# Wearable leg chair

**Who it is for**
- Anglers, and people who work standing, who want to sit wherever they stop with both hands free.
- It is an unpowered exoskeleton: it stays on while the wearer walks and becomes a seat on squatting.
- It is sold online in one size, so poor fit and breakage come straight back as returns.

**Use**
- Sitter of up to 150 kg.
- About 30 sit-downs a day, 200 days a year, for three years.
- Rain, mud and rinsing under a tap.
- The wearer chooses between a low, relaxed seat and a half-standing perch.
- A stumble or a rough parcel journey must not leave a broken part.

**Fit**
- Statures of 1.55 to 1.9 m, with at least 150 mm of height adjustment.
- Seat width adjustable by at least 25 mm, and at most 330 mm with the legs side by side.
- Waists of 750 to 950 mm over clothes.
- The wearer's own shoes or boots, 260 to 330 mm round the instep.

**Handling**
- At most 2.1 kg.
- All settings by hand, without tools, with no more than 40 N.
- No setting may need a finger inside a closing joint.
- Carton no longer than 600 mm. The buyer adjusts the fit and assembles nothing.

**Business**
- 20,000 a year.
- Factory cost of at most 30 euros packed, for a selling price of about 130 euros.
- The maker is a plastics moulder with a small sewing room. The budget covers 20 moulds.
- Assembly is by hand, without gluing or welding.

# The design

## What 150 kg asks of each knee

The sitter weighs 150 × 9.81 = 1,472 N, so each leg carries 736 N. The seat's middle is 198 mm from the hinge. I allow for a sitter slightly farther back: 736 N × 0.21 m = 155 N m at each knee. At the lowest seat the legs lean by about 21°, which puts 736 × sin 21° = 264 N across each leg.

Knee height is about 0.285 of stature, so 440 to 540 mm for these wearers. Walking adds little load, but the legs must follow every step.

## Choosing what holds the sitter

| Question | Option | At the brief's limits | Verdict |
|---|---|---|---|
| Where the legs run | Beside the thighs | 90 mm of offset bends each leg sideways by 736 × 0.09 = 66 N m | Rejected |
| | Behind the thighs, under two pads | Load stays near the leg's middle plane | Chosen |
| What holds the knee | Lockable gas cylinder on a 50 mm lever | 155 / 0.05 = 3.1 kN each; two bought cylinders with seals in mud | Rejected on cost |
| | Solid stop | Similar force through one moulded block | Chosen |
| What holds the height | Friction clamp | At a friction of 0.2, 736 / 0.2 = 3.7 kN of squeeze | Rejected |
| | Pin in square seats | Needs no clamping force | Chosen |
| What the strut is | Aluminium tube | Foot plug, link bracket and cut seats come extra | Rejected on cost |
| | Glass-filled nylon moulding | All of these in one piece | Chosen |

Both legs use the same pieces. That needs 17 moulds, including the rubber foot's. Handed paddles, arms, sleeves and struts would make 21, one over budget. The price is that one leg's angle knob faces the other leg, with about 56 mm between them.

## A stop with two angles

The arm turns on a 10 mm steel pin between the sleeve's cheeks. Behind and below it, an 8 mm pin carries a turning block. Laid down, the block stops the arm at 90° for the low seat; stood up, at 75° for the perch. The upright case is worse: its lever is 49.8 mm, so the force is 155 / 0.0498 = 3.1 kN. Two ribs on the arm, 3.9 mm thick there, land on the block's 14 mm flats with 3,100 / (2 × 3.9 × 14) = 28 MPa. The stop pin presses its cheeks with 3,100 / (2 × 8 × 7.1) = 27 MPa.

The stood block rests 2° past centre with its tail on the sleeve's rim. The sitter's load squares it to the arm's ribs and lifts the tail off, so the tail carries none of that load. A sprung plunger on a pointed cam throws it to one end or the other, because a half-turned block would be dangerous. The knob sits outside the cheek, so no finger enters the joint.

## Five heights and a thumb button

Five seats, 45 mm apart, give 180 mm of travel and 382 to 562 mm from hinge to floor. An 8 mm lock pin enters the strut by 9 mm and bears 736 / (8 × 9) = 10 MPa.

The button sits near the knee, above the reach of the fully drawn strut, so it cannot carry the lock pin itself, and a steel lever joins them. Its arms of 63 and 197 mm turn 3.6 mm of thumb travel into 11.3 mm at the lever's end. Play in the pin's cross hole takes up to 1.2 mm of that, and the pin needs 9 mm. The spring gives 24 N at rest and 31 N pressed.

Fully drawn, the strut still overlaps the sleeve by 81 mm. If the leg leans by 21° there too, the strut's tip presses with 264 × 241 / 81 = 785 N and the sleeve's mouth takes 1,050 N. A thick lip therefore backs the 2.4 mm wall at the mouth.

## One seat from two paddles

Each dished paddle is about 120 by 155 mm. A sliding bridge keeps the two side by side at three widths, 14 mm apart. Its 22 mm balls sit in sockets behind the paddles, and their necks swing 41° so that the wearer can step. Forced further, a ball lifts its springy cap and comes out whole; I estimate 80 N. A push puts it back.

## Following the feet

The paddles hang from a waist belt, and an elastic strap holds each to its thigh. A link with 70 mm of stroke ties each strut to the shoe. It only guides, since the foot of the strut carries the weight. There are no cables or hoses.

## Pieces, materials and processes

| Pieces | Material | Process | What it asks of the shape |
|---|---|---|---|
| Paddle, arm, sleeve, strut, stop block, link guide, bridge halves | PA6-GF30 | Injection moulding | Walls near 3 mm, ribs, draft |
| Covers, knob, heel fitting | PA6 | Injection moulding | Simple parting; pins for the fitting's cross holes |
| Button, plunger, link slider, socket cap | Acetal | Injection moulding | Even walls; these pieces slide or spring |
| Hinge, stop and lock pins | 23MnB4 steel, hardened, zinc plated | Cold heading | Round blanks; rolled grooves on the hinge and stop pins, a drilled cross hole in the lock pin |
| Lock lever | DC01 steel, zinc plated | Stamping | Flat, 2 mm |
| Springs | 304 stainless steel | Coiling | Closed ends |
| Foot | EPDM | Rubber moulding | Parts at its widest line |
| Belt and thigh straps | Plush elastic | Woven, hot cut | Straight lengths |
| Other straps | Polyester webbing | Woven, hot cut | Straight lengths |

At 40,000 of most leg pieces a year, moulds and heading dies pay for themselves. Screws, washers, circlips, grooved pins, rivets, buckles and sew-on tapes are bought, the metal ones in stainless steel.

## Putting it together

1. Slide the strut into the sleeve, drive its end screw and fit the foot.
2. Insert the detent's spring and plunger from behind, then the stop block and its pin.
3. Fit the lock spring, button, lever and lock pin.
4. Screw the paddle to the arm, pin the arm in the sleeve, clip both pins, and press on the covers and knob.
5. Hook on the link guide, then snap in its slider with the heel fitting.
6. Join the legs with the bridge, screw on the socket caps, and thread and sew the straps.

A worn foot comes off with one screw. The thigh strap slips edgewise out of its keeper for washing.

## Check against the brief

- **150 kg:** to be tested. The paddle is the weak spot: with ribs 1.6 mm thick at their edge, I estimate only about 1.1 times the rated load before lasting stress, where 1.5 is usual. The ribs are therefore 2.4 mm thick there. At the arm's side, a rib with its 22 mm of wall then has a section modulus of 127 mm³ instead of 91 mm³, which brings the estimate to 1.1 × 127 / 91 = 1.5. The price is about 5 g a paddle, and faint sink marks on its face.
- **18,000 sittings:** not met with the sitter far back, otherwise to be tested. I estimate 55 MPa at the sleeve's worst notches, and up to 66 MPa with the sitter far back, against an assumed fatigue limit of 60 MPa. Before release the sleeve needs thicker walls or rounder corners at those notches, until that case too stays safely below the limit. How much each notch needs, and whether the pieces inside the sleeve still clear it, has to be worked out; the model does not have this change yet.
- **Rain and mud:** to be tested. The headed pins and the lever are zinc plated and the springs stainless. The screws, circlips and heel rivets are bought in stainless steel too: it costs slightly more, but blackened steel would soon rust here. The stop pin has end play for swollen nylon.
- **Low seat and perch:** met, 90° and 75°.
- **Stumbles and parcel knocks:** to be tested.
- **Height adjustment:** met, 180 mm. Fit at both ends of the stature range is to be tested.
- **Seat width:** met, 28 mm of adjustment and about 293 mm at the widest.
- **Waist:** met. The hook tape closes anywhere on the plush, so the belt fits 750 mm with 400 mm of overlap, and up to 1,150 − 80 = 1,070 mm before it stretches.
- **Shoes:** met round the instep, 235 to 370 mm. The heel strap has one fixed length, so its fit on bulky boots is to be tested.
- **Mass:** to be tested. 1.9 kg is specified. My sum of the pieces is 1.89 kg with the thicker paddle ribs, and the change to the sleeves will add to it. The first set with that change must be weighed.
- **Hand force:** to be tested. The button's spring takes 31 N; mud and friction add to it. The angle knob and the width catch have to be measured as well.
- **Fingers clear of the joint:** met. The knob is outside the cheek and the button on the sleeve's front, both clear of the folding arm. The width catch can be let go once its bar has left its seat, before the bridge closes.
- **Carton length:** met. With struts in, knees at 90° and links folded up, a leg is about 382 + 60 = 440 mm long.
- **No assembly by the buyer:** met, as all six steps above are done at the factory.
- **Moulds:** met, 17.
- **No gluing or welding:** met. Pieces are screwed, pinned, clipped, riveted, pressed, snapped or sewn.
- **30 euros:** not costed. Pieces, bought parts, labour and packing must be added up before release. The moulded strut, the solid stop and the shared leg pieces serve it.

Two smaller weaknesses remain: a hanger's tape touches its paddle about 3° before the right ball reaches its end, and the cheek covers rely on small crush ribs for their grip. Both stay open: the tape has to be laid clear of the paddle, and the covers' grip measured and the ribs enlarged if it is too weak.

design.py (build123d, millimetres) builds the pieces and their assembly, and ends with product, the parts list, where each made piece names the folder of its shop programs. Its other words: bodies: what moves as one, the first standing still; joins: how the copies of a body hold; joints: a tree, each at 0 in the pose drawn; after: joints that move first; holds_by: the pair that keeps a setting, or hand, or load; flexible: thin and springy; stops: copies that meet at the end of a range; loops: pins that close a linkage; followers: pushed along until they touch; springs: their two ends; order: each copy with the way it comes from, and how far; show: about six seconds of the product at work; stands: false if it is held, hung or bolted down; mounted: what a wall, door or bench holds; comes_out: pulls right out; flexes: a piece that bends as the hinge; slings: cloth or cord fast to two bodies; in_place: wound, tied or threaded where it sits; limbs: a latch, tab or flap that bends as part of its piece; carries: the load of its use; yearly: how many are made in a year; spec: the ratings, loads, sizes and flows of such a product; drives: what moves each axis; tools: tool points with their payload. Part 1 of 3:

FILE: design.py
"""Wearable leg chair: two passive folding legs with seat paddles, worn on a belt.

A leg's frame has its origin on the main hinge: X along the pin, Y rearward, Z up the sleeve.
Left and right are as seen from the front.
"""
from math import acos, asin, cos, degrees, hypot, radians, sin, sqrt, tan

from build123d import *


SITTER_N, KNEE_NM = 1472, 155  # a sitter of 150 kg, and the most that it asks of each fold stop
SITTING_LEAN = 21  # of the legs from upright, at the lowest seat
DRAFT = 0.6
CORE_DRAFT = 0.26  # polished cores of the sleeve's bore and the bridge's room
SHUT_OFF = 3.5  # draft of faces on which a mould's halves shut on each other
PLAY = 0.2
WALL = 3
CORNER_R, ROOT_R, SEAT_R = 1.2, 0.8, 0.4  # inside corners: between walls, at ribs and thin walls, and where another piece runs close

# Main hinge and its stop
HINGE_D, STOP_D, PIN_HEAD_RIM, PIN_HEAD_H = 10, 8, 2.5, 2.4
CLIPS = {HINGE_D: (8, 16, 1), STOP_D: (7, 14, 0.9)}  # groove, outside and thickness of each pin's DIN 6799 clip
FOLD_DEEP, FOLD_HIGH = 90, 75
STOP_Y, STOP_Z = 33, -47
STOP_SLANT = 40  # of the stop force, from the leg's axis at the deep fold
BLOCK_R, BLOCK_W, BLOCK_PLATE = 8, 32.2, 5
FIN_T, FIN_W, FIN_Y = 4.5, 4, 56.5  # the tail on which the stood block rests, and how far back it reaches
PAST_CENTRE = 2  # the stood block rests so far behind the line of its load, so that the load lifts the tail off the rim
HIGH_SLANT = STOP_SLANT - (FOLD_DEEP - FOLD_HIGH)
HEEL_OFFSET = -(STOP_Y * sin(radians(STOP_SLANT)) + STOP_Z * cos(radians(STOP_SLANT)) + BLOCK_R)
BLOCK_L = -(STOP_Y * sin(radians(HIGH_SLANT)) + STOP_Z * cos(radians(HIGH_SLANT)) + HEEL_OFFSET)
BLOCK_LAID = 90 - STOP_SLANT
BLOCK_STOOD = BLOCK_LAID + HIGH_SLANT
BLOCK_SWING = BLOCK_STOOD + PAST_CENTRE

# Angle knob: outside the right cheek, clear of the jaw, it turns the block by the stop pin
KNOB_R, KNOB_L, KNOB_TIP_R, KNOB_T, KNOB_WALL, KNOB_GAP = 9, 18, 4.5, 5.4, 1.6, 0.6
KNOB_HUB_D, STUB_D, STUB_L = 11, 6, 6  # the knob's hub, and the knurled stub on the pin's head
KNURL_L, KNURL_PRESS = 16, 0.06  # the knurl under the block, and the undersize of the bores on both knurls

# Over-centre detent: a sprung plunger on a pointed cam throws the block to one end of its swing or the other
CAM_R, CAM_OUT, CAM_ASIDE = 12.4, 2.1, 6.5  # each flank's radius, and its centre from the block's axis
PLUNGER_W, PLUNGER_H, PLUNGER_L, NOSE_R, NOSE_L = 7.2, 4.4, 18, 1.2, 5.5
DETENT_FLOOR, DETENT_MOUTH, DETENT_BOSS_W = 1.5, 19.3, 11.2
DETENT_D, DETENT_WIRE, DETENT_COILS, DETENT_FREE = 4, 0.6, 15, 23  # 10 N at rest, 18 N over the cam's point
CAM_ANGLE = 180 - BLOCK_LAID + BLOCK_SWING / 2
FLANK = Vector(CAM_OUT, CAM_ASIDE).rotate(Axis.Z, CAM_ANGLE + BLOCK_LAID)
PLUNGER_Y = STOP_Y + FLANK.X - sqrt((CAM_R + NOSE_R) ** 2 - FLANK.Y ** 2) + NOSE_R
PLUNGER_LIFT = PLUNGER_Y - STOP_Y + CAM_OUT + sqrt(CAM_R ** 2 - CAM_ASIDE ** 2)
DETENT_L = PLUNGER_Y - NOSE_L - DETENT_FLOOR

# Sleeve
TUBE_Y, MOUTH_Z, PLATE_END_Z = 36, -321, -203
WAIST_Z = -240  # where the two cores of the bore meet
RIM_Z, RIM_BACK, RIM_W, RIM_H = -39.5, 60, 8, 4.5  # the tube's upper end, and the lip on its back
HEEL_WAY_W, HEEL_WAY = 24, [(48, RIM_Z - 3), (55, RIM_Z + 1)]  # a bevel on the rim's flanks clears the loaded arm's heel
TUBE_GROW, HEAD_GROW = 3, 3.4
LIP_W, LIP_FLANK = 20, 25  # the mouth's thick lip: its back, and the angle at which it runs out into the tube's flanks
HEAD_W, PLATE_T = 37.2, 2.2
TOE_Y, TOE_Z, TOE_L = -11, -14, 4  # where the straightened arm meets the sleeve
HEAD_FRONT = [(TOE_Y, TOE_Z - 1), (-0.5, -51), (12.5, -117), (20, -189)]
FORK_W, POCKET_W, CHEEK_X = 38, 32.4, 24
CHEEK_CORE = 3.8  # depth of the pockets under the covers; their floor carries the stop pin's load
POCKET_FRONT = [(TOE_Y + 3, TOE_Z + 3.6), (HEAD_FRONT[1][0] + WALL, HEAD_FRONT[1][1] + WALL)]  # inner face of the head's front wall
FORK_SHELF = [(-30, TOE_Z - 2.5), (TOE_Y, TOE_Z - 2.5), (TOE_Y + 0.8, TOE_Z), (4, TOE_Z), (40, -23), (75, -23), (75, 50), (-30, 50)]
PIN_FLOAT, CLIP_LAND = 0.25, 1.5
CLIP_RECESS_D, CLIP_RECESS = 17, 0.6  # under the stop pin's clip, so that the pin turns freely in a damp sleeve
CLIP_FACE = -2 * CHEEK_X - PIN_FLOAT
LOBE_TOP_R, LOBE_LOW_R = 14.5, 19.5
LOBE_L = hypot(STOP_Y, STOP_Z)
RIM_GUSSET = [(TOE_Y, TOE_Z), (-3.2, TOE_Z), (3.5, -31)]  # thickens a cheek's front rim where the hinge's pull enters it
MESH_PITCH, MESH_RIB, MESH_ROWS = 17, 1.1, 9
COVER_T, COVER_WALL, COVER_EDGE = 4.2, 1.2, 3
PEG_PRESS, PEG_CRUSH = 0.04, 0.24  # oversize of the covers' pegs, and across their ribs
PEG_D, PEG_L, ROUND_PEG, SLOT_PEGS = 3, 5, (70, 0), [(36, -8), (36, 8)]  # along and across the lobe
PEG_SLOT_L, PEG_SLOT_W = 4.2, 3.2  # one peg sets a cover's place; the other two grip the flanks of slots by their ribs
PEGS = [ROUND_PEG, *SLOT_PEGS]

# Strut, from its lower end
STRUT_D, STRUT_L, STRUT_Z = 30, 307, -457
STRUT_SIDE, STRUT_BACK, STRUT_FLANK = 2, 17, 35  # straight at each side, flat back, and the angle of the flanks between them
STEP, STEPS = 45, 5
TRAVEL = STEP * (STEPS - 1)
OVERRUN = 1.5  # the end seats take the lock pin with so much to spare at each end stop
SEAT_SLACK, RAMP_W, RAMP_DROP = 4, 2, 4
SHOULDER_Y, SHOULDER_W, SHOULDER_T = 22, 15.4, 4  # the lug that lands on the sleeve's mouth at the lowest seat
SHOULDER_Z = MOUTH_Z - STRUT_Z - TRAVEL / 2
WEB_FRONT, WEB_BACK = -5, -3
CROWN_FRONT, CROWN_BACK, CROWN_X, CROWN_Z = -9.7, -6, 13.5, 153  # where the strut is bent most, its web arches forward
GROOVE_W = 4.4
LAND_Y, LAND_R = 6, 0.6  # the grooves' outer walls end in a land with round edges
PRONG_YS = (-8, 10)  # lands on the two outer prongs of the fork
CELL_PITCH, CELL_RIB, CELL_FIRST, CELL_ROWS, CELL_CORNER = 12, 1.3, 1.5, 20, 0.6
BAND_FLAT, BAND_X, NODE_X, RAIL_X, DOT_D = 0.25, 2.3, 3.7, 4.6, 1.6
AXLE_D, AXLE_Y, AXLE_Z = 7, -27, 10
AXLE_FLAT, KEY_ANGLE = 1.5, 177  # a flat under the axle passes the hook's mouth only with the bare guide folded up so far
EAR_R, EAR_T, EAR_GAP = 7, 2.6, 8
FORK_DEPTH, FORK_IN, FORK_OUT = 65, 7.7, 11.1  # slots that pass the button's legs
SPIGOT_D, SPIGOT_L = 9, 5
FOOT_D, FOOT_TOP_D, FOOT_H, FOOT_EDGE = 26, 23, 15, 4
FOOT_GRIP, FOOT_SQUEEZE = 0.3, 0.5  # on the spigot and under the washer

# Height lock
BUTTON_W, BUTTON_H, BUTTON_DEPTH, BUTTON_WALL, BUTTON_Z = 21, 28, 14, 2.3, -118
BUTTON_FACE_W, BUTTON_FACE_H, BUTTON_KEY_W, BUTTON_KEY_H = 17.5, 27, 7, 1.5
BUTTON_TRAVEL, BUTTON_LEG_H = 3.6, 9
WELL_Y = BUTTON_DEPTH + BUTTON_TRAVEL
SPRING_D, SPRING_WIRE, SPRING_COILS, SPRING_FREE = 11, 1.1, 6.5, 27  # 24 N at rest, 31 N pressed
SPRING_L = WELL_Y - BUTTON_WALL
LEVER_Y, LEVER_Z, LEVER_T, LEVER_FRONT, LEVER_BACK = 59.5, -55, 2, 55.8, 65.8
GUARD_FLOOR, GUARD_Y, GUARD_W, GUARD_SLOT = 55.3, 66.5, 7, 2.8  # the trough in which the lever lies
CREST_Y, CREST_L, CREST_RAMP, PIN_SLOT_W = 69.5, 16, 24, 4  # its walls rise round the slot for the button's pin
LUG_SPAN, BUTTON_PIN_L, SMALL_PIN_D = 16, 22, 3
PIN_RIDGE = 0.06
LOCK_D, LOCK_Z, LOCK_GRIP = 8, -252, 9
LOCK_EYE_D, LOCK_EYE_Y, FINGER_H = 4.2, 62, 3  # the lever's finger floats in a cross hole of the pin
LOCK_L = GUARD_Y - (TUBE_Y + STRUT_BACK - LOCK_GRIP)
LEVER_SWING = degrees(asin(BUTTON_TRAVEL / (LEVER_Z - BUTTON_Z)))
LOCK_LIFT = BUTTON_TRAVEL * (LEVER_Z - LOCK_Z) / (LEVER_Z - BUTTON_Z)
END_SCREW, END_SCREW_X, END_SCREW_Y, END_SCREW_Z = (3.5, 16), 10.6, 58.5, -312

# Thigh arm
ARM_LEAN, ARM_FACE_L = 15, 154
ARM_LOW_W, ARM_TOP_W, BARREL_R = 38, 48.4, 13
ARM_BACK = [(19.5, 42), (15, 54), (-4, 78), (-7, 108), (1, 180)]
ARM_SEAT, ARM_END_T = (-61, 31), 11  # its ends under the paddle, and its depth at the upper one
ARM_CORNER_Z = 218  # its upper corners are cut back, to let the bridge swing
ARM_RIB_X, HEEL_L, HEEL_ROOT = 8.6, 62, [(0, 89), (-5, 126)]
ARM_RIB_TS = [(-20, 4.2), (22, 5.8), (48, 5.8), (100, 3.8), (240, 2.8)]  # height and thickness of the long ribs, before their draft
ARM_CROSS_RIBS, GATE_NOTCH_W = [39, 68, 94, 166, 192], 8
ARM_BLEND_R = 50  # where the side walls change their slope
KEEPER_W, KEEPER_L, KEEPER_T, KEEPER_GAP = 12, 35, 4, 1.8  # for 25 mm webbing

# Ball sockets. Forced past its swing, a ball lifts the springy cap and pops out whole; a push puts it back.
BALL_D, BALL_END, NECK_D, NECK_FILLET, BALL_Y, BALL_Z = 22, 7.8, 11, 1.5, 30, 243
BALL_CORE = [(BALL_END, 6.6), (-1.5, 6.4), (-7.5, 1.9), (-22, 1.5)]  # from the ball's centre, and radius
BALL_SWING, BALL_CATCH = 41, 0.5  # of a neck in its socket's mouth, and the height of the lip in arm and cap
CRADLE_W, HOOP_R, POST_WALL, POST_TAPER, POST_FOOT_Z = 11, 14, 2.5, 4, 203
CAP_L, CAP_RIB, CAP_RIB_H, CAP_SWELL = 34, 2, 9, 0.8  # its hoop thickens toward the tail
CAP_SCREW, CAP_SCREWS = (2.9, 9.5), [(0, -19), (0, -30)]

# Seat paddle: X across, Y up its face, Z out of it
PADDLE_Y, PADDLE_Z, PADDLE_TILT = -32.5, 198, 15
PADDLE_W, PADDLE_TOP, PADDLE_LOW, PADDLE_TOP_R, PADDLE_LOW_R = 121, 75, -81, 59, 47
DISH_R, RIM_DEPTH, SEAT_DEPTH, PADDLE_RIB = 250, 6, 13, 2.4
RIM_INSET = 2.3  # of the rim's inner face at the foot of its draft: the rim is one wall thick at the dish
DISH_LINE = [(90, 3.4), (5, 0), (-56, 2.4), (-68, 0), (-92, -14)]
SLOT_W, SLOT_H, SLOT_Y = 31, 7, 64  # for 25 mm webbing
PADDLE_SCREW, PADDLE_SCREW_X, PADDLE_SCREW_YS = (4.8, 13), 15.3, (-44, 22)
PADDLE_SCREWS = [(side * PADDLE_SCREW_X, y) for y in PADDLE_SCREW_YS for side in (-1, 1)]
HEAD_SEAT_D = 9.8  # for the 9.5 mm head of ISO 7049 ST4.8
PILOT = 0.8  # of a thread-forming screw's diameter

# Width bridge, from the ladder's mouth
LADDER_L, LADDER_H, LADDER_T, MOUTH_X = 53, 29, 11.8, -2
WIDTH_STEP, WIDTH_STEPS = 14, 3
WIDTH_TRAVEL = WIDTH_STEP * (WIDTH_STEPS - 1)
WINDOW_W, WINDOW_H, WINDOW_X, DIMPLE_D = 10.6, 19, 26.5, 2.2
TONGUE_L, TONGUE_H, TONGUE_T, STEM_H = 49, 25, 7.8, 19
CATCH_X, CATCH_L, CATCH_H, CATCH_Y, CATCH_BEND = -39, 4, 17, 6.8, 4.8  # the catch's bar, its width over both arms, and its back
RACK_H, RACK_Y = 7, TONGUE_T / 2 - 1.2

# Link, from the strut's axle
GUIDE_L, GUIDE_W, GUIDE_FRONT, GUIDE_BACK, GUIDE_EDGE, HOOK_R = 119, 7.6, -8, 7, 2, 11
EYE_R, HOOK_RIM, HOOK_WEB = AXLE_D / 2 + 0.15, 2.5, 3.4
SLIDER_T, SLIDER_TOP, STROKE, GUIDE_STEP_Z = 4, -68, 70, -86
REAR_RAIL_TOP, CHANNEL_Z = -81, -92
RAIL_YS = (-21.5, -15.5, -4.5, 0.5)
GUIDE_PARTING = RAIL_YS[3] + 1
BARB_Z, BARB_L, BARB_T, BARB_PROUD = -99, 14, 2, 1.7
HEEL_Y, HEEL_Z, HEEL_EYE_D = -10.5, -196, 3.4
HEEL_W, HEEL_H, HEEL_REACH, HEEL_SPAN = 30, 33, 18, 10
HEEL_BAR, TACK_D, TACK_PITCH = 4, 2, (4, 20)  # depth of the closed bars; holes through which the strap is tacked on
FOOT_SCREW, WASHER_D, WASHER_BORE, WASHER_T = (4.2, 9.5), 12, 4.3, 1  # ISO 7093 M4

HINGE_X, HINGE_Z, LEAN = 61.5, 684.4, 2.7
LINK_ANGLES, HEEL_ANGLES = (17, 24), (14, 6)
LINK_RANGE = (-24, 140)  # from hanging straight, until the pieces meet

# Straps as they hang. A fold is (straight before it, angle, inside radius, skew of its line).
# Belt and thigh straps are plush elastic, on which their hook tapes close anywhere: up to 1070 and 595 round before they stretch
# Hanger, heel and instep straps are polyester webbing that does not stretch
STRAP_W, INSTEP_W, BELT_W, STRAP_T = 25, 38, 50, 1.5
BELT_L, HANGER_L, THIGH_L, HEEL_STRAP_L, INSTEP_L = 1150, 265, 665, 310, 480
BELT_RIBS, SEAM_W, SEAM_DEPTH = 9, 1, 0.15  # ribs of the belt's weave, and the lines between them and of the stitching
RING_BAR, RING_SPAN = 3.2, 12
LAYER = RING_BAR + STRAP_T  # from a strap to its tail, over the closed tape
BELT_TAPE, HANGER_TAPE, THIGH_TAPE, INSTEP_TAPE = (80, BELT_W), (35, STRAP_W), (50, STRAP_W), (50, INSTEP_W)
# A run of loop tape leads up to the hook tape of each hanger and instep strap.
# A paddle's centre can hang 176 to 243 under the belt's, and an instep loop closes at 235 to 370 round
HOOK_T, LOOP_T, HANGER_LOOP, INSTEP_LOOP = 2, 1.2, (230, 20), (350, INSTEP_W)
SEWN_END = [(8, -25, 6, 0), (5, 205, RING_BAR / 2, 0)]
THIGH_FOLDS = [
    [*SEWN_END, (32, 26, 12, 44), (60, 59, 12, -18), (24, 10, 34, 5), (21, 67, 11, 1), (59, 32, 32, 11), (29, 51, 40, 6),
     (9, 51, 30, -17), (29, 18, 24, 18), (31, -180, RING_BAR / 2, 0)],
    [*SEWN_END, (32, 37, 31, -45), (30, 70, 13, 15), (28, 18, 23, 21), (21, 31, 13, 17), (30, 66, 27, -30), (68, 105, 21, 10),
     (50, 21, 21, -1), (26, -180, RING_BAR / 2, 0)]]
THIGH_DOUBLED = (3, 2)  # the folds round which each tail runs back
THIGH_HELD = (5, 10.5)  # the straight that lies under the keeper, and how far along it
HEEL_FOLDS = [
    [(36, -31, 7, -2), (32, 60, 15, 12), (42, 58, 6, -7), (31, 77, 5, -3), (42, 57, 12, 25), (25, -47, 5, -41)],
    [(47, -64, 13, -35), (24, 22, 16, 23), (15, 133, 6, -17), (36, 98, 5, 13), (29, -65, 5, -51), (33, 82, 13, 25)]]
HEEL_HELD = [(3, 16), (3, 18)]
INSTEP_FOLDS = [
    [(38, 20, 8, 0), (29, 119, 15, 0), (9, 33, 27, 0), (23, 49, 21, 0), (30, 72, 8, 0)],
    [(38, 72, 8, 0), (33, 77, 21, 0), (4, 27, 21, 0), (29, 82, 11, 0), (38, 40, 9, 0)]]
INSTEP_SEAM, INSTEP_LEAD, INSTEP_SPREAD, INSTEP_EASE, INSTEP_DOUBLED = 28, 12, 20, 6, 4
INSTEP_PLACES = [((-10, -128, 24), (-7, 41, -10)), ((26, -128, -36), (62, 3, 3))]  # from the heel pivots
HANGER_TOP, HANGER_R, HANGER_EASE, HANGER_SPREAD, HANGER_LEAN = 120, 8, 40, 10, 5
BELT_BACK, BELT_R, BELT_LAP, BELT_RISE, BELT_TILT = 136, 39, 118, 137.5, 2.5

PADDLE = Pos(0, PADDLE_Y, PADDLE_Z) * Rot(90 - PADDLE_TILT, 0, 0)
ARM_FACE = Pos(0, TOE_Y, TOE_Z) * Rot(90 + ARM_LEAN, 0, 0)
LEGS = [Pos(side * HINGE_X, 0, HINGE_Z) * Rot(0, side * LEAN, 0) for side in (-1, 1)]
SOCKET = Pos(0, BALL_Y, BALL_Z) * Rot(90, 0, 0)
BALLS = [(leg * SOCKET).position for leg in LEGS]
BRIDGE = Pos(MOUTH_X, BALLS[0].Y, BALLS[0].Z)
STRUTS = [leg * Pos(0, TUBE_Y, STRUT_Z) for leg in LEGS]
LINKS = [strut * Pos(0, AXLE_Y, AXLE_Z) * Rot(-angle, 0, 0) for strut, angle in zip(STRUTS, LINK_ANGLES)]
HEELS = [link * Pos(0, HEEL_Y, HEEL_Z) * Rot(angle, 0, 0) for link, angle in zip(LINKS, HEEL_ANGLES)]
COVERS = [Plane((side * CHEEK_X, 0, 0), (0, STOP_Y, STOP_Z), (side, 0, 0)) for side in (-1, 1)]

UP = (Align.CENTER, Align.CENTER, Align.MIN)
DOWN = (Align.CENTER, Align.CENTER, Align.MAX)


def forward(y):
    """A sketch plane across the leg that extrudes to the front."""
    return Plane.XZ.offset(-y)


def rearward(y):
    """A sketch plane across the leg that extrudes to the rear; its x runs along -X."""
    return Plane((0, y, 0), (-1, 0, 0), (0, 1, 0))


def side_view(frame, along, out):
    """Y and Z in the leg of a point on the middle line of a slanted face."""
    point = (frame * Pos(0, along, out)).position
    return point.Y, point.Z


def outline(*corners, mode=Mode.ADD):
    """A polygon through corners given either way round."""
    area = sum(a[0] * b[1] - a[1] * b[0] for a, b in zip(corners, corners[1:] + corners[:1]))
    return Polygon(*(corners if area > 0 else corners[::-1]), align=None, mode=mode)


def span(x0, x1, y0, y1, mode=Mode.ADD):
    """A rectangle between limits."""
    return outline((x0, y0), (x1, y0), (x1, y1), (x0, y1), mode=mode)


def drafted(faces, depth, angle=DRAFT):
    """A prism that narrows by the draft angle from each of the faces."""
    prisms = []
    for face in faces:
        with BuildPart() as prism:
            extrude(face, amount=depth)
            draft(prism.faces().filter_by(Plane(face), reverse=True), Plane(face), angle)
        prisms.append(prism.part)
    return prisms


def creases(solid):
    """The edges at which two faces of a solid meet at an angle."""
    normals = {}
    for face in solid.faces():
        for edge in face.edges():
            normals.setdefault(edge, []).append(face.normal_at(edge @ 0.5))
    return ShapeList(edge for edge, pair in normals.items() if pair[0].get_angle(pair[-1]) > 20)


def pocket(sketch, depth, radius, angle=DRAFT):
    """The room of a drafted pocket, with its corners and the edge of its floor rounded."""
    inward = Axis((0, 0, 0), sketch.face().normal_at())
    with BuildPart() as room:
        add(drafted(sketch.faces(), depth, angle))
        fillet(creases(room.part) - room.edges().group_by(inward)[0], radius)
    return room.part


def lobe(inset=0, top=LOBE_TOP_R, low=LOBE_LOW_R, length=LOBE_L):
    """Outline of a hinge cheek, from the hinge pin along x to the stop pin; in other sizes, of the angle knob."""
    top, low = top - inset, low - inset
    turn = acos((top - low) / length)
    a, b = (top * cos(turn), top * sin(turn)), (length + low * cos(turn), low * sin(turn))
    with BuildSketch() as sketch:
        with BuildLine():
            ThreePointArc(a, (-top, 0), (a[0], -a[1]))
            Line((a[0], -a[1]), (b[0], -b[1]))
            ThreePointArc((b[0], -b[1]), (length + low, 0), b)
            Line(b, a)
        make_face()
    return sketch.sketch


def strut_section(y, z, grow=0, back=0):
    """The strut's outline, grown all round: its flat back keeps it from turning."""
    r, rear, flank = STRUT_D / 2 + grow, STRUT_BACK + grow + back, radians(STRUT_FLANK)
    shoulder = (r * cos(flank), STRUT_SIDE + r * sin(flank))
    corner = shoulder[0] - (rear - shoulder[1]) * tan(flank)
    with BuildSketch(Plane((0, y, z))) as sketch:
        with BuildLine():
            Line((r, 0), (r, STRUT_SIDE))
            TangentArc((r, STRUT_SIDE), shoulder, tangent=(0, 1))
            Line(shoulder, (corner, rear))
            mirror(about=Plane.YZ)
            Line((corner, rear), (-corner, rear))
            ThreePointArc((-r, 0), (0, -r), (r, 0))
        make_face()
    return sketch.sketch


def sleeve_tube():
    with BuildPart() as tube:
        rows = [(MOUTH_Z, TUBE_GROW - 0.6), (MOUTH_Z + 1, TUBE_GROW), (PLATE_END_Z - 2, TUBE_GROW), (RIM_Z, HEAD_GROW)]
        loft([strut_section(TUBE_Y, z, grow, 0.5) for z, grow in rows], ruled=True)
    return tube.part


def guarded_tube():
    """The tube, with the lever's lugs and the guard round lever and lock pin on its back."""
    with BuildPart() as tube:
        add(sleeve_tube())
        with BuildSketch(rearward(TUBE_Y + 10), mode=Mode.PRIVATE) as plan:
            for side in (-1, 1):
                span(side * LUG_SPAN / 4, side * (LUG_SPAN / 2 + 0.1), LEVER_Z - 4.5, LEVER_Z + 6)
            span(-LUG_SPAN / 2 - 0.1, LUG_SPAN / 2 + 0.1, LEVER_Z - 7, LEVER_Z - 4.5)
            span(-GUARD_W / 2, GUARD_W / 2, LOCK_Z, LEVER_Z - 5)
            with Locations((0, LOCK_Z)):
                Circle(LOCK_D / 2 + WALL)
            fillet(plan.vertices(), CORNER_R)
        add(drafted(plan.sketch.faces(), CREST_Y - TUBE_Y - 10))
        fillet(tube.edges(Select.NEW), ROOT_R)
        with BuildSketch(Plane.YZ):  # only a crest behind the button keeps that height
            for way in (-1, 1):
                top, foot, end = (BUTTON_Z + way * z for z in (CREST_L / 2, CREST_L / 2 + CREST_RAMP, -MOUTH_Z))
                outline((CREST_Y, top), (GUARD_Y, foot), (GUARD_Y, end), (CREST_Y, end))
        extrude(amount=LUG_SPAN, both=True, mode=Mode.SUBTRACT)
    return tube.part


def pin_slot(reach):
    """The way of the button's pin through the guard. It is closed at the back, as the guard's walls share the sleeve's bending."""
    with BuildPart() as slot:
        with BuildSketch(Plane.YZ):
            with Locations((LEVER_Y + BUTTON_TRAVEL / 2, BUTTON_Z)):
                SlotCenterToCenter(BUTTON_TRAVEL, PIN_SLOT_W)
        extrude(amount=reach, both=True)
    return slot.part


def sleeve_bore(end, play=PLAY):
    """The bore from its waist to one end, rounded at each side of its flat back; the mouth has a lead-in."""
    grow = play + abs(end - WAIST_Z) * tan(radians(CORE_DRAFT))
    with BuildPart() as bore:
        plane = Plane((0, 0, end), z_dir=(0, 0, WAIST_Z - end))
        extrude(strut_section(TUBE_Y, end, grow), amount=abs(end - WAIST_Z), dir=plane.z_dir)
        draft(bore.faces().filter_by(plane, reverse=True), plane, CORE_DRAFT)
        fillet(creases(bore.part).filter_by(plane, reverse=True), ROOT_R)
        if end < WAIST_Z:
            loft([strut_section(TUBE_Y, end + 1.5, grow - 0.2), strut_section(TUBE_Y, end - 1, grow + 0.6)], ruled=True)
    return bore.part


def fork_room():
    """The room between the cheeks: wide for the arm, a narrower pocket for the stop block, and a way for the arm's heel."""
    floor, hub = POCKET_FRONT[1][1], BLOCK_R + 0.5
    pit = [(TOE_Y + 2.4, 50), *POCKET_FRONT, (DETENT_MOUTH, floor), (DETENT_MOUTH + 0.6, floor - 4),
           (STOP_Y - hub, STOP_Z - hub), (STOP_Y + hub + 4, STOP_Z - hub), (STOP_Y + hub + 7, RIM_Z), (75, RIM_Z), (75, 50)]
    heel = [(HEEL_WAY[0][0], 50), *HEEL_WAY, (HEEL_WAY[1][0], 50)]
    with BuildPart() as room:
        for corners, width, radius, end in ((FORK_SHELF, FORK_W, SEAT_R, GUARD_Y), (pit, POCKET_W, CORNER_R, DETENT_MOUTH),
                                            (heel, HEEL_WAY_W, CORNER_R, GUARD_Y)):
            low = min(z for _, z in corners)
            top = width / 2 + (50 - low) * tan(radians(DRAFT))
            with BuildPart() as part:
                with BuildSketch(Plane.YZ):
                    outline(*corners)
                extrude(amount=CHEEK_X, both=True)
                with BuildSketch(Plane.XZ):
                    outline((-width / 2, low), (width / 2, low), (top, 50), (-top, 50))
                extrude(amount=100, both=True, mode=Mode.INTERSECT)
                sides = part.edges().filter_by(Axis.X, reverse=True)
                fillet([e for e in sides if FORK_SHELF[0][0] + 1 < e.center().Y < end and e.center().Z < 49], radius)
    return room.part


def gate_notch():
    """A notch in the straight stop that clears the scar of the arm's gate."""
    with BuildPart() as notch:
        with BuildSketch(Plane.XY.offset(TOE_Z + 0.5)):
            with Locations((ARM_RIB_X, TOE_Y + 2.5)):
                Rectangle(GATE_NOTCH_W, TOE_L + 0.4)
        extrude(amount=-1, taper=10)
    return notch.part


def sleeve_mesh():
    """The pockets between the diamond ribs on the sleeve's front."""
    top, half = HEAD_FRONT[1][1], HEAD_W / 2 - PLATE_T
    side = MESH_PITCH / 2 ** 0.5 - MESH_RIB
    last = top - (MESH_ROWS - 0.5) * MESH_PITCH
    with BuildPart() as mesh:
        with BuildSketch(rearward(-2), mode=Mode.PRIVATE) as cells:
            with Locations([(i * MESH_PITCH / 2, top - j * MESH_PITCH / 2) for i in range(-2, 3) for j in range(2 * MESH_ROWS) if (i + j) % 2]):
                Rectangle(side, side, rotation=45)
            span(-half, half, PLATE_END_Z - 5, last)
            span(-half, half, PLATE_END_Z - 5, top, Mode.INTERSECT)
        add(drafted([cell for cell in cells.sketch.faces() if cell.area > 8], 27))
        with BuildSketch(forward(26)):  # collar round the button
            with Locations((0, BUTTON_Z)):
                RectangleRounded(BUTTON_W + 3.4, BUTTON_H + 3.4, 3)
            span(-BUTTON_KEY_W / 2 - 1.8, BUTTON_KEY_W / 2 + 1.8, BUTTON_Z, BUTTON_Z + BUTTON_H / 2 + BUTTON_KEY_H + 1.7)
        extrude(amount=29, taper=DRAFT, mode=Mode.SUBTRACT)
        add(sleeve_tube(), mode=Mode.SUBTRACT)
        with BuildSketch(Plane.YZ):  # floor under the stop block
            outline((14, top + 1), (19, STOP_Z - BLOCK_R - WALL), (30, STOP_Z - BLOCK_R - WALL - 0.5), (30, top + 1))
        extrude(amount=HEAD_W, both=True, mode=Mode.SUBTRACT)
    return mesh.part


def detent_way():
    """The plunger's pocket in front of the stop block, and the window in the rear wall through which it goes in."""
    depth = GUARD_Y - DETENT_FLOOR
    room = 0.3 + 2 * depth * tan(radians(DRAFT))
    with BuildPart() as way:
        with BuildSketch(forward(GUARD_Y)):
            with Locations((0, STOP_Z)):
                Rectangle(PLUNGER_W + room, PLUNGER_H + room)
        extrude(amount=depth, taper=DRAFT)
    return way.part


def cheek_cores(plane):
    """The two pockets in a cheek's outer face, between its rim, its rib and the bosses of stop pin and pegs."""
    shelf = [plane.to_local_coords(Vector(0, y, z - 3.5)) for y, z in FORK_SHELF]
    gusset = [plane.to_local_coords(Vector(0, y, z)) for y, z in RIM_GUSSET]
    with BuildSketch() as plan:
        add(lobe(2.5))
        for solid in (shelf, gusset):
            outline(*[(corner.X, corner.Y) for corner in solid], mode=Mode.SUBTRACT)
        with Locations((LOBE_L, 0)):
            Circle(STOP_D / 2 + 3.5, mode=Mode.SUBTRACT)
        span(0, LOBE_L + LOBE_LOW_R, -1.2, 1.2, Mode.SUBTRACT)
        with Locations(PEGS):
            SlotOverall(12, PEG_D + 3.6, mode=Mode.SUBTRACT)
        offset(amount=-CORNER_R - 0.2)  # in and out again, which rounds every corner
        offset(amount=CORNER_R + 0.2)
    with BuildPart() as cores:
        add(drafted((plane * plan.sketch).faces(), CHEEK_CORE, 1))
        fillet(cores.edges().group_by(Axis(plane.origin, plane.z_dir))[-1], CORNER_R)
    return cores.part


def peg_slot():
    """The room of a slot for a cover's peg, under z = 0, with a lead-in."""
    with BuildPart() as slot:
        for lead, depth, angle in ((0, PEG_L + 0.6, 0), (0.6, 0.5, 40)):
            with BuildSketch(Plane.XY.reverse()):
                SlotOverall(PEG_SLOT_L + lead, PEG_SLOT_W + lead)
            extrude(amount=depth, taper=angle)
    return slot.part


def lever_slot():
    """The lever's slot: rounded along its floor, with a flat seat for the toe, and shallower where the finger enters the lock pin."""
    under, end = LOCK_EYE_Y - FINGER_H / 2 - 0.5, LOCK_Z + LOCK_D - 0.2
    with BuildPart() as slot:
        for low, top, floor, radius in ((end + 2, STOP_Z, GUARD_FLOOR, ROOT_R), (end, end + 12, GUARD_FLOOR, PLAY), (LOCK_Z, end + 2, under, SEAT_R)):
            with BuildSketch(forward(CREST_Y), mode=Mode.PRIVATE) as mouth:
                span(-GUARD_SLOT / 2, GUARD_SLOT / 2, low, top)
            add(pocket(mouth.sketch, CREST_Y - floor, radius))
    return slot.part


def make_sleeve():
    parting = TUBE_Y + STRUT_SIDE / 2
    with BuildPart() as sleeve:
        # Head: two side plates and the ribbed front between them
        with BuildSketch(Plane.YZ):
            with BuildLine():
                ThreePointArc(*HEAD_FRONT[1:])
                RadiusArc(HEAD_FRONT[-1], (parting, PLATE_END_Z), -18)
                Polyline((parting, PLATE_END_Z), (parting, -30), (10, -10), (TOE_Y, -10), *HEAD_FRONT[:2])
            make_face()
        extrude(amount=HEAD_W, both=True)
        with BuildSketch(forward(parting)):
            span(-HEAD_W / 2, HEAD_W / 2, MOUTH_Z, 0)
        extrude(amount=60, taper=DRAFT, mode=Mode.INTERSECT)
        add(guarded_tube())
        add(sleeve_mesh(), mode=Mode.SUBTRACT)

        # Cheeks, cored out under their covers
        for cover in COVERS:
            depth = CHEEK_X - POCKET_W / 2 + 1
            with BuildSketch(cover.offset(-depth)):
                add(lobe(-0.2))
            extrude(amount=depth, taper=1)
            add(cheek_cores(cover.reverse()), mode=Mode.SUBTRACT)
            with Locations(cover), Locations(ROUND_PEG):
                CounterSinkHole(PEG_D / 2, PEG_D / 2 + 0.3, PEG_L + 0.6)
            slot = peg_slot()
            with Locations(cover), Locations(SLOT_PEGS):
                add(slot, mode=Mode.SUBTRACT)
        with BuildSketch(Plane.YZ):  # the cheeks' rear ends run in to the tube's flanks, which take the stop pin's load
            with Locations((STOP_Y, STOP_Z)):
                Circle(LOBE_LOW_R + 0.2)
            span(parting, GUARD_Y, MOUTH_Z, RIM_Z, Mode.INTERSECT)
        extrude(amount=CHEEK_X - depth, both=True)
        with BuildSketch(rearward(TUBE_Y + 10)):  # a lip backs the rim between them, where the melt's fronts meet
            span(-RIM_W / 2, RIM_W / 2, RIM_Z - RIM_H, RIM_Z + 1)
        extrude(amount=RIM_BACK - TUBE_Y - 10, taper=DRAFT)
        add(fork_room(), mode=Mode.SUBTRACT)

        # Three ribs that back the straight stop and bed the laid stop block
        laid = Pos(0, STOP_Y, STOP_Z) * Rot(90 + BLOCK_LAID, 0, 0)
        bed = [side_view(laid, along, BLOCK_R) for along in (BLOCK_L + 6, 11)]
        with BuildPart():
            with BuildSketch(Plane.YZ):
                outline((TOE_Y + 2, TOE_Z), (2, TOE_Z), *bed, (bed[1][0] + 0.1, STOP_Z - 2), (1, STOP_Z - 2))
            extrude(amount=CHEEK_X, both=True)
            with BuildSketch(Plane.XZ):
                with GridLocations(ARM_RIB_X, 0, 3, 1):
                    outline((-1.6, STOP_Z - 3), (1.6, STOP_Z - 3), (1.2, TOE_Z + 1), (-1.2, TOE_Z + 1))
            extrude(amount=STOP_Y, both=True, mode=Mode.INTERSECT)
        top, foot = (Vector(0, y, z) for y, z in POCKET_FRONT)
        roots = sleeve.edges().filter_by(Axis(top, foot - top), tolerance=2)
        fillet(roots.filter_by_position(Axis.X, -ARM_RIB_X - WALL, ARM_RIB_X + WALL), ROOT_R)
        add(gate_notch(), mode=Mode.SUBTRACT)

        with BuildSketch(Plane.XY.offset(STOP_Z - 2)):  # boss for the detent
            span(-DETENT_BOSS_W / 2, DETENT_BOSS_W / 2, 0, DETENT_MOUTH - 0.1)
        extrude(amount=PLUNGER_H + 2, taper=DRAFT)

        # The thick lip of the mouth and the end screw's boss, on the back
        with BuildPart():
            with BuildSketch(Plane.YZ):
                outline((TUBE_Y + 10, MOUTH_Z), (END_SCREW_Y, MOUTH_Z), (END_SCREW_Y, END_SCREW_Z + 5),
                        (TUBE_Y + STRUT_BACK, END_SCREW_Z + 25), (TUBE_Y + 10, END_SCREW_Z + 25))
            extrude(amount=STRUT_D, both=True)
            with BuildSketch(forward(END_SCREW_Y), mode=Mode.PRIVATE) as back:
                span(-LIP_W / 2, LIP_W / 2, MOUTH_Z - 5, LOCK_Z)
            add(drafted(back.sketch.faces(), STRUT_BACK, -LIP_FLANK), mode=Mode.INTERSECT)
        with BuildSketch(rearward(TUBE_Y + 8)):
            with Locations((-END_SCREW_X, END_SCREW_Z)):
                Circle(END_SCREW[0] + 0.7)
        extrude(amount=END_SCREW_Y - TUBE_Y - 8, taper=DRAFT)
        add([sleeve_bore(MOUTH_Z), sleeve_bore(RIM_Z + 1)], mode=Mode.SUBTRACT)
        add(detent_way(), mode=Mode.SUBTRACT)
        add(lever_slot(), mode=Mode.SUBTRACT)
        add(pin_slot(GUARD_W), mode=Mode.SUBTRACT)

        # Button well, ways for the button's legs, lock pin guide and screw pilot
        with BuildSketch(rearward(0)):
            with Locations((0, BUTTON_Z)):
                RectangleRounded(BUTTON_W + 0.9, BUTTON_H + 0.9, 1.8)
            span(-BUTTON_KEY_W / 2 - 0.5, BUTTON_KEY_W / 2 + 0.5, BUTTON_Z, BUTTON_Z + BUTTON_H / 2 + BUTTON_KEY_H + 0.45)
        extrude(amount=WELL_Y, taper=DRAFT, mode=Mode.SUBTRACT)
        for plane, width in ((rearward(WELL_Y - 1), BUTTON_WALL + 0.5), (forward(LEVER_Y), BUTTON_WALL)):
            with BuildSketch(plane):
                with Locations((0, BUTTON_Z)), GridLocations(BUTTON_W - BUTTON_WALL, 0, 2, 1):
                    Rectangle(width, BUTTON_LEG_H + width - BUTTON_WALL)
            extrude(amount=12, taper=DRAFT, mode=Mode.SUBTRACT)
        with Locations(rearward(GUARD_Y)), Locations((0, LOCK_Z)):
            CounterSinkHole((LOCK_D + 0.3) / 2, LOCK_D / 2 + 0.6, STRUT_BACK)
        with Locations(rearward(END_SCREW_Y)), Locations((-END_SCREW_X, END_SCREW_Z)):
            CounterSinkHole(PILOT * END_SCREW[0] / 2, END_SCREW[0] / 2, 14)
        with BuildSketch(Plane.YZ):
            for at, d in (((0, 0), HINGE_D), ((STOP_Y, STOP_Z), STOP_D), ((LEVER_Y, LEVER_Z), SMALL_PIN_D)):
                with Locations(at):
                    Circle((d + PLAY) / 2)
        extrude(amount=CHEEK_X + 1, both=True, mode=Mode.SUBTRACT)
        for along, d in ((0, HINGE_D), (LOBE_L, STOP_D)):
            with Locations(COVERS), Locations((along, 0)):
                Cone(d / 2, d / 2 + 0.4, 0.4, align=DOWN, mode=Mode.SUBTRACT)
        with Locations(COVERS[0]), Locations((LOBE_L, 0)):
            Cone(CLIP_RECESS_D / 2, CLIP_RECESS_D / 2 + CLIP_RECESS, CLIP_RECESS, align=DOWN, mode=Mode.SUBTRACT)
    return sleeve.part


def cover_room():
    with BuildPart() as room:
        extrude(lobe(COVER_WALL), amount=COVER_T - COVER_WALL)
        fillet(room.edges().group_by(Axis.Z)[-1], COVER_EDGE - COVER_WALL)
    return room.part


def make_cheek_cover():
    with BuildPart() as cover:
        extrude(lobe(), amount=COVER_T)
        fillet(cover.edges().group_by(Axis.Z)[-1], COVER_EDGE)
        add(cover_room(), mode=Mode.SUBTRACT)
        with Locations((0, 0, -PEG_L)), Locations(PEGS):
            Cylinder((PEG_D + PEG_PRESS) / 2, PEG_L + COVER_T - COVER_WALL, align=UP)
        chamfer(cover.edges().group_by(Axis.Z)[0], 0.4)
        with BuildSketch(Plane.XY.offset(COVER_T - COVER_WALL)):  # crush ribs: four for the round hole, and two across each slot
            with Locations(ROUND_PEG):
                RegularPolygon((PEG_D + PEG_CRUSH) / 2, 4, rotation=45)
            with Locations(SLOT_PEGS):
                tip = (PEG_SLOT_W + PEG_CRUSH) / 2
                outline((PEG_D / 3, 0), (0, tip), (-PEG_D / 3, 0), (0, -tip))
        extrude(amount=COVER_WALL - COVER_T - PEG_L + 1)
    return cover.part


def make_knob_cover():
    """The right cheek's cover, with a hole for the angle knob's hub."""
    with BuildPart() as cover:
        add(make_cheek_cover())
        with Locations((LOBE_L, 0, COVER_T)):
            CounterSinkHole(KNOB_HUB_D / 2 + 0.4, KNOB_HUB_D / 2 + 0.7)
    return cover.part


def pin_profile(d, stub=0):
    """Radius and height of a headed pin's blank, with a stub of that length on its head; the head bears at z = 0."""
    r, head, end = d / 2, d / 2 + PIN_HEAD_RIM, clip_groove(d)[0] - CLIP_LAND
    s, top = STUB_D / 2, PIN_HEAD_H + stub
    crown = [(s + 0.3, PIN_HEAD_H), (s, PIN_HEAD_H + 0.3), (s, top - 0.5), (s - 0.5, top)] if stub else []
    return [(0, end), (r - 0.5, end), (r, end + 0.5), (r, -0.3), (r + 0.3, 0), (head, 0), (head, PIN_HEAD_H - 0.5), (head - 0.5, PIN_HEAD_H), *crown, (0, top)]


def clip_groove(d):
    return CLIP_FACE - CLIPS[d][2] - 0.05, CLIP_FACE


def headed_pin(d, stub=0):
    with BuildPart() as pin:
        with BuildSketch(Plane.XZ):
            outline(*pin_profile(d, stub))
            span(CLIPS[d][0] / 2, d, *clip_groove(d), Mode.SUBTRACT)
        revolve(axis=Axis.Z)
    return pin.part


def make_hinge_pin():
    return headed_pin(HINGE_D)


def make_stop_pin():
    """It turns in the cheeks; straight knurls key the stop block to its middle and the knob to its stub."""
    return headed_pin(STOP_D, STUB_L)


def knob_room():
    with BuildPart() as room:
        add(drafted(lobe(KNOB_WALL, KNOB_R, KNOB_TIP_R, KNOB_L).faces(), KNOB_T - KNOB_WALL, 2))
    return room.part


def make_angle_knob():
    """A flat, hollow lever with its rim on z = 0; its hub reaches through the cover to the stop pin's head."""
    hub = PIN_HEAD_H - COVER_T - KNOB_GAP
    with BuildPart() as knob:
        add(drafted(lobe(0, KNOB_R, KNOB_TIP_R, KNOB_L).faces(), KNOB_T, 2))
        fillet(knob.edges().group_by(Axis.Z)[-1], 1.5)
        add(knob_room(), mode=Mode.SUBTRACT)
        with Locations((0, 0, hub)):
            Cone(KNOB_HUB_D / 2 - 0.15, KNOB_HUB_D / 2, KNOB_T - KNOB_WALL - hub, align=UP)
        with Locations(Pos(0, 0, hub) * Rot(180, 0, 0)):
            CounterSinkHole((STUB_D - KNURL_PRESS) / 2, STUB_D / 2 + 0.5, STUB_L + PLAY, 90)
    return knob.part


def block_fin():
    """The tail in the block's frame; it lies flat on the sleeve's rim when the block stands."""
    stood = Rot(BLOCK_SWING - BLOCK_LAID, 0, 0) * Pos(0, -STOP_Y, -STOP_Z)
    return [side_view(stood, y, z) for y, z in ((STOP_Y + 18, RIM_Z), (FIN_Y, RIM_Z), (FIN_Y, RIM_Z + FIN_T - 1), (STOP_Y + 16, RIM_Z + FIN_T))]

def block_gap():
    """The room between the block's two plates, drafted from the front."""
    half = ARM_RIB_X - BLOCK_PLATE / 2
    with BuildPart() as gap:
        with BuildSketch(rearward(-2 * BLOCK_R)):
            span(-half - 0.25, half + 0.25, -50, 60)
        extrude(amount=5 * BLOCK_R, taper=DRAFT)
    return gap.part


def make_stop_block():
    """A plate under each rib of the heel. Laid forward, their sides stop the arm at the deep fold; stood up, their ends stop it at the high one."""
    with BuildPart() as block:
        with BuildSketch(Plane.YZ) as side:
            Circle(BLOCK_R)
            span(-BLOCK_R, BLOCK_R, 0, BLOCK_L)
            fillet(side.vertices().group_by(Axis.Y)[-1], 1)
        extrude(amount=ARM_RIB_X + BLOCK_PLATE / 2, both=True, taper=DRAFT)
        with BuildSketch():  # hub
            half = [(BLOCK_W / 2, 0), (BLOCK_W / 2, BLOCK_R - 1.6), (BLOCK_W / 2 - 0.8, BLOCK_R - 0.8), (ARM_RIB_X, BLOCK_R - 0.6)]
            outline(*half, *[(-x, r) for x, r in half[::-1]])
        revolve(axis=Axis.X)

        # Between the plates: hub, detent cam and tail
        add(block_gap(), mode=Mode.SUBTRACT)
        with BuildPart():
            with BuildSketch(mode=Mode.PRIVATE) as cam:
                with Locations((CAM_OUT, CAM_ASIDE)):
                    Circle(CAM_R)
                with Locations((CAM_OUT, -CAM_ASIDE)):
                    Circle(CAM_R, mode=Mode.INTERSECT)
                span(0, 2 * CAM_R, -CAM_R, CAM_R, Mode.INTERSECT)
                fillet(cam.vertices().sort_by(Axis.X)[-1], 0.6)
            with BuildSketch(Plane.YZ):
                Circle(BLOCK_R)
                add(cam.sketch, rotation=CAM_ANGLE)
                outline((0, 0), (BLOCK_R - 0.3, 0), (BLOCK_R - 0.3, 4.8), (BLOCK_R - 2, BLOCK_R + 0.2), (-2, BLOCK_R - 0.3))
            extrude(amount=ARM_RIB_X, both=True)
            add(block_gap(), mode=Mode.INTERSECT)
            with BuildSketch(rearward(-2 * BLOCK_R)):  # a slot cores out the cam
                Rectangle(2.2, 2 * BLOCK_R)
            extrude(amount=BLOCK_R + 0.4, taper=2, mode=Mode.SUBTRACT)
        with BuildPart():
            with BuildSketch(Plane.YZ) as tail:
                outline((BLOCK_R - 1, 3), *block_fin(), (BLOCK_R - 2.4, BLOCK_R - 0.8))
                fillet(tail.vertices().sort_by(Axis.X)[-2:], 1)
            extrude(amount=FIN_W, both=True)
            with BuildSketch(forward(3 * BLOCK_R)):
                Rectangle(FIN_W + 0.2, 2 * BLOCK_L)
            extrude(amount=3 * BLOCK_R, taper=DRAFT, mode=Mode.INTERSECT)
        for way in (-1, 1):
            with Locations(Plane((0, 0, 0), (0, 1, 0), (way, 0, 0))):
                Cylinder((STOP_D - KNURL_PRESS) / 2, KNURL_L / 2, align=UP, mode=Mode.SUBTRACT)
                with Locations((0, 0, BLOCK_W / 2)):
                    Cone((STOP_D - KNURL_PRESS) / 2, (STOP_D + PLAY) / 2, (BLOCK_W - KNURL_L) / 2, align=DOWN, mode=Mode.SUBTRACT)
                    Cone(STOP_D / 2, STOP_D / 2 + 0.8, 0.8, align=DOWN, mode=Mode.SUBTRACT)
    return block.part


def make_detent_plunger():
    """A wedge nose at the origin, and two legs that guide it and straddle its spring."""
    half = PLUNGER_H / 2
    point = NOSE_R * (sqrt(2) - 1)
    with BuildPart() as plunger:
        with BuildSketch(Plane.YZ) as side:
            outline((point, 0), (point - half, half), (-PLUNGER_L, half), (-PLUNGER_L, -half), (point - half, -half))
            fillet(side.vertices().sort_by(Axis.X)[-1], NOSE_R)
            chamfer(side.vertices().group_by(Axis.X)[0], 0.5)
        extrude(amount=PLUNGER_W / 2, both=True)
        with BuildSketch():
            span(-(DETENT_D + PLAY) / 2, (DETENT_D + PLAY) / 2, -PLUNGER_L, -NOSE_L)
        extrude(amount=half, both=True, mode=Mode.SUBTRACT)
    return plunger.part


def make_detent_spring():
    return ring(DETENT_D, DETENT_D - 2 * DETENT_WIRE, DETENT_L)


def arm_back():
    """The rear edge of the arm's side walls, from the barrel up."""
    return [(BARREL_R, 0), *ARM_BACK, side_view(PADDLE, ARM_SEAT[1] + 3.2, -SEAT_DEPTH - ARM_END_T)]


def arm_width(inset):
    """The arm as seen from the front, drafted from its rear edges."""
    low, top = ARM_LOW_W / 2 - inset, ARM_TOP_W / 2 - inset
    half = [(low, -30), (low, 35), (top, 100), (top, ARM_CORNER_Z - 0.4 * inset), (top - 15, ARM_CORNER_Z - 0.4 * inset + 15)]
    with BuildPart() as width:
        with BuildSketch(forward(20), mode=Mode.PRIVATE) as front:
            outline(*half, *[(-x, z) for x, z in half[::-1]])
            fillet(front.vertices().filter_by_position(Axis.Y, 0, ARM_FACE_L), ARM_BLEND_R)
        add(drafted(front.sketch.faces(), 85))
    return width.part


def keeper_line():
    """The keeper's inner face, from its root down to the nib and the flared lip."""
    low = ARM_FACE_L - KEEPER_L
    return [side_view(ARM_FACE, *p) for p in [(ARM_FACE_L - 4, KEEPER_GAP), (low + 4.4, KEEPER_GAP), (low + 3.6, 0.6), (low + 2.4, 0.6), (low - 2, KEEPER_GAP + 2.6)]]


def keeper_window():
    """The opening behind the keeper, by which the mould reaches its inner face."""
    line = keeper_line()
    a, b, lean = line[-1], line[0], tan(radians(SHUT_OFF))
    with BuildPart() as window:
        with BuildSketch(Plane.YZ):
            outline(*line, (a[0], a[1] - 0.3), (a[0] + 10, a[1] - 0.3 - 10 * lean), (b[0] + 8, b[1] + 8 * lean))
        extrude(amount=KEEPER_W, both=True)
        with BuildSketch(Plane(ARM_FACE).offset(-2 * WALL)):
            span(-KEEPER_W / 2 - 0.8, KEEPER_W / 2 + 0.8, 0, PADDLE_Z)
        extrude(amount=4 * WALL, taper=SHUT_OFF, mode=Mode.INTERSECT)
    return window.part


def arm_side():
    """The arm as seen from the side: barrel, leaning face, and the seat for the paddle."""
    back = arm_back()
    brow = side_view(ARM_FACE, ARM_FACE_L, 0)
    seat = [side_view(PADDLE, along, -SEAT_DEPTH) for along in ARM_SEAT]
    with BuildSketch() as side:
        with BuildLine():
            Polyline((0, -BARREL_R), (TOE_Y + TOE_L, TOE_Z), side_view(ARM_FACE, 0.05, 0), brow, *seat, *back[::-1])
            RadiusArc(back[0], (0, -BARREL_R), BARREL_R)
        make_face()
        fillet([v for v in side.vertices() if (round(v.X, 1), round(v.Y, 1)) in ARM_BACK], 18)
        fillet(side.vertices().sort_by_distance(seat[0])[0], 6)
    return side.sketch


def arm_room(wall):
    """The channel inside the arm's walls, open to the rear."""
    with BuildPart() as room:
        with BuildSketch(Plane.YZ):
            outline(side_view(ARM_FACE, wall, -wall), side_view(ARM_FACE, ARM_FACE_L - 1.2 * wall, -wall),
                    side_view(PADDLE, ARM_SEAT[0] - 0.6 - wall, 2 - SEAT_DEPTH), side_view(PADDLE, ARM_SEAT[0] + 2, -SEAT_DEPTH - wall),
                    side_view(PADDLE, ARM_SEAT[1] - 0.7 * wall, -SEAT_DEPTH - wall), (30, arm_back()[-1][1]), (30, wall - BARREL_R - 1.5))
        extrude(amount=ARM_TOP_W, both=True)
        add(arm_width(wall), mode=Mode.INTERSECT)
    return room.part


def arm_ribs():
    """The two long ribs, drafted toward the rear, before their outline is cut."""
    with BuildPart() as ribs:
        with BuildSketch(rearward(-55), mode=Mode.PRIVATE) as roots:
            for x in (-ARM_RIB_X, ARM_RIB_X):
                outline(*[(x + t / 2, z) for z, t in ARM_RIB_TS], *[(x - t / 2, z) for z, t in ARM_RIB_TS[::-1]])
            fillet(roots.vertices().filter_by_position(Axis.Y, 0, ARM_CROSS_RIBS[1]), 4 * ARM_BLEND_R)
        add(drafted(roots.sketch.faces(), 105))
    return ribs.part


def arm_pockets():
    """The pockets between the arm's walls and ribs, rounded with half the wall, and with less at the thick long ribs, which would sink."""
    with BuildPart() as pockets:
        add(arm_room(WALL))
        with BuildSketch(rearward(-55), mode=Mode.PRIVATE) as roots:
            with Locations([(0, z) for z in ARM_CROSS_RIBS]):
                Rectangle(2 * ARM_TOP_W, WALL)
        add(drafted(roots.sketch.faces(), 80), mode=Mode.SUBTRACT)
        fillet(creases(pockets.part) - pockets.edges().group_by(Axis.Y)[-1], WALL / 2)
        add(arm_ribs(), mode=Mode.SUBTRACT)
        fillet(creases(pockets.part) - pockets.edges().group_by(Axis.Y)[-1], ROOT_R)
    return pockets.part


def post_side():
    """The socket's post as seen from the side, from inside the arm's end to the face on which the cap lies."""
    end, floor = arm_back()[-1], -SEAT_DEPTH - WALL / 2
    with BuildSketch() as side:
        outline((side_view(PADDLE, ARM_SEAT[1] - 22, floor)[0], POST_FOOT_Z), (BALL_Y, BALL_Z - CAP_L), (BALL_Y, BALL_Z),
                (BALL_Y - HOOP_R + 1.5, BALL_Z + 5), end, side_view(PADDLE, ARM_SEAT[1] - 1, floor))
        with Locations((BALL_Y, BALL_Z)):
            Circle(HOOP_R)
        span(BALL_Y, 2 * BALL_Y, PADDLE_Z, 2 * BALL_Z, Mode.SUBTRACT)
    return side.sketch


def post_width(inset):
    """The post widens toward the arm, where its sides run into the long ribs."""
    with BuildPart() as width:
        with BuildSketch(forward(BALL_Y), mode=Mode.PRIVATE) as end:
            span(inset - CRADLE_W / 2, CRADLE_W / 2 - inset, PADDLE_Z, BALL_Z + BALL_D)
        add(drafted(end.sketch.faces(), 2 * BALL_Y, -POST_TAPER))
    return width.part


def post_pockets():
    """Two pockets core the post out from the front, and leave a boss for each screw."""
    upper, lower = (BALL_Z + z for _, z in CAP_SCREWS)
    front, boss, floor, end = -20, BALL_Y - CAP_SCREW[1] + 0.5, BALL_Y - POST_WALL, arm_back()[-1]
    with BuildPart() as pockets:
        with BuildSketch(Plane.YZ):
            outline((front, POST_FOOT_Z + 2), (boss - 0.2, lower - 2.6), (boss, lower + 2.8), (floor, lower + 3), (floor, upper - 3), (front, upper - 2))
            outline((end[0], end[1]), (boss - 0.2, upper + 1.2), (boss, upper + 2.8), (floor - 0.5, upper + 3), (floor - 0.5, BALL_Z + 6), (end[0], BALL_Z + 7))
            with Locations((BALL_Y, BALL_Z)):
                Circle(HOOP_R - 0.2, mode=Mode.SUBTRACT)
        extrude(amount=ARM_TOP_W, both=True)
        add(post_width(POST_WALL), mode=Mode.INTERSECT)
        fillet(pockets.edges().filter_by(Axis.X, reverse=True), ROOT_R)
    return pockets.part


def socket_post():
    """Half a ring round the ball, on a post that stands between the arm's long ribs."""
    with BuildPart() as post:
        extrude(Plane.YZ * post_side(), amount=ARM_TOP_W, both=True)
        add(post_width(0), mode=Mode.INTERSECT)
    return post.part


def make_thigh_arm():
    heel = Rot(-STOP_SLANT, 0, 0)
    with BuildPart() as arm:
        extrude(Plane.YZ * arm_side(), amount=ARM_TOP_W, both=True)
        add(arm_width(0), mode=Mode.INTERSECT)
        face = arm.faces().filter_by(Plane(ARM_FACE)).sort_by(SortBy.AREA)[-1]
        fillet(face.edges().filter_by(Axis.X, reverse=True), 1.5)

        # Channel open to the rear, with two long ribs and cross ribs
        add(arm_pockets(), mode=Mode.SUBTRACT)

        # The long ribs end in the heel that lands on the stop block
        with BuildPart():
            with BuildSketch(Plane.YZ) as rib:
                outline(side_view(heel, HEEL_OFFSET, 0), side_view(heel, HEEL_OFFSET, HEEL_L), side_view(heel, HEEL_OFFSET - 6, HEEL_L + 2), *HEEL_ROOT, (-20, 100), (-10, 10))
                fillet(rib.vertices().sort_by(Axis.X)[-1], 3)
                add(arm_side(), mode=Mode.SUBTRACT)
            extrude(amount=ARM_TOP_W, both=True)
            add(arm_ribs(), mode=Mode.INTERSECT)

        # Fluted keeper, open at its lower end: the finished thigh strap slips in edgewise
        low, out = ARM_FACE_L - KEEPER_L, KEEPER_GAP + KEEPER_T
        with BuildPart():
            with BuildSketch(Plane.YZ):
                outline(*[side_view(ARM_FACE, *p) for p in [(low + 3, -1), (low - 1.8, out - 2), (low - 0.8, out + 0.6), (low + 4, out - 1.6),
                                                            (low + 12, out), (ARM_FACE_L + 0.5, out), (ARM_FACE_L - 0.5, -1)]])
            extrude(amount=KEEPER_W, both=True)
            with BuildSketch(forward(-40)):
                span(-KEEPER_W / 2 - 0.2, KEEPER_W / 2 + 0.2, 0, PADDLE_Z)
            extrude(amount=20, taper=1, mode=Mode.INTERSECT)
            with BuildSketch(Plane(ARM_FACE).offset(out).reverse()):
                with Locations((0, -low - KEEPER_L / 2 - 9)), GridLocations(KEEPER_W / 4, 0, 3, 1):
                    Rectangle(1.8, KEEPER_L)
            extrude(amount=1, taper=20, mode=Mode.SUBTRACT)
        add(keeper_window(), mode=Mode.SUBTRACT)

        # Socket for a ball of the bridge, well behind the paddle
        add(socket_post())
        add(post_pockets(), mode=Mode.SUBTRACT)
        with Locations(SOCKET):
            add(ball_seat(1), mode=Mode.SUBTRACT)
        with Locations(SOCKET * Rot(0, 180, 0)), Locations(CAP_SCREWS):
            CounterSinkHole(PILOT * CAP_SCREW[0] / 2, CAP_SCREW[0] / 2, CAP_SCREW[1] - WALL + 0.8)

        with BuildSketch(Plane.YZ):
            Circle((HINGE_D + PLAY) / 2)
        extrude(amount=ARM_TOP_W, both=True, mode=Mode.SUBTRACT)
        for x, along in PADDLE_SCREWS:
            y, z = side_view(PADDLE, along, -SEAT_DEPTH - WALL / 2)
            with BuildSketch(forward(y + 4)):
                with Locations((x, z)):
                    SlotCenterToCenter(1, PADDLE_SCREW[0] + 0.5, rotation=90)
            extrude(amount=8, taper=1, mode=Mode.SUBTRACT)
        with BuildPart(mode=Mode.SUBTRACT):  # a flat seat for each screw's head, between the rounded corners
            for x, along in PADDLE_SCREWS:
                with Locations(Plane((x, *side_view(PADDLE, along, -SEAT_DEPTH - WALL)), (0, 0, 1), (0, 1, 0))):
                    Cone(HEAD_SEAT_D / 2 - 0.05, HEAD_SEAT_D / 2 + 0.05, 5)
            split(bisect_by=Plane(PADDLE).offset(-SEAT_DEPTH - WALL), keep=Keep.BOTTOM)
    return arm.part


def dish(front, back):
    """The layer between two depths under the paddle's hollow face, whose lower lip turns back."""
    near, far = ([(y, z - depth) for y, z in DISH_LINE] for depth in (front, back))
    axis = Axis((0, 0, DISH_R), (0, 1, 0))
    with BuildPart() as layer:
        with BuildSketch(Plane.YZ, mode=Mode.PRIVATE) as side:
            with BuildLine():
                for line in (near, far):
                    hollow = ThreePointArc(*line[:3])
                    TangentArc(line[2], line[3], tangent=hollow % 1)
                    Line(line[3], line[4])
                Line(near[0], far[0])
                Line(near[-1], far[-1])
            make_face()
        revolve(side.sketch.rotate(axis, -25).faces(), axis, 50)
    return layer.part
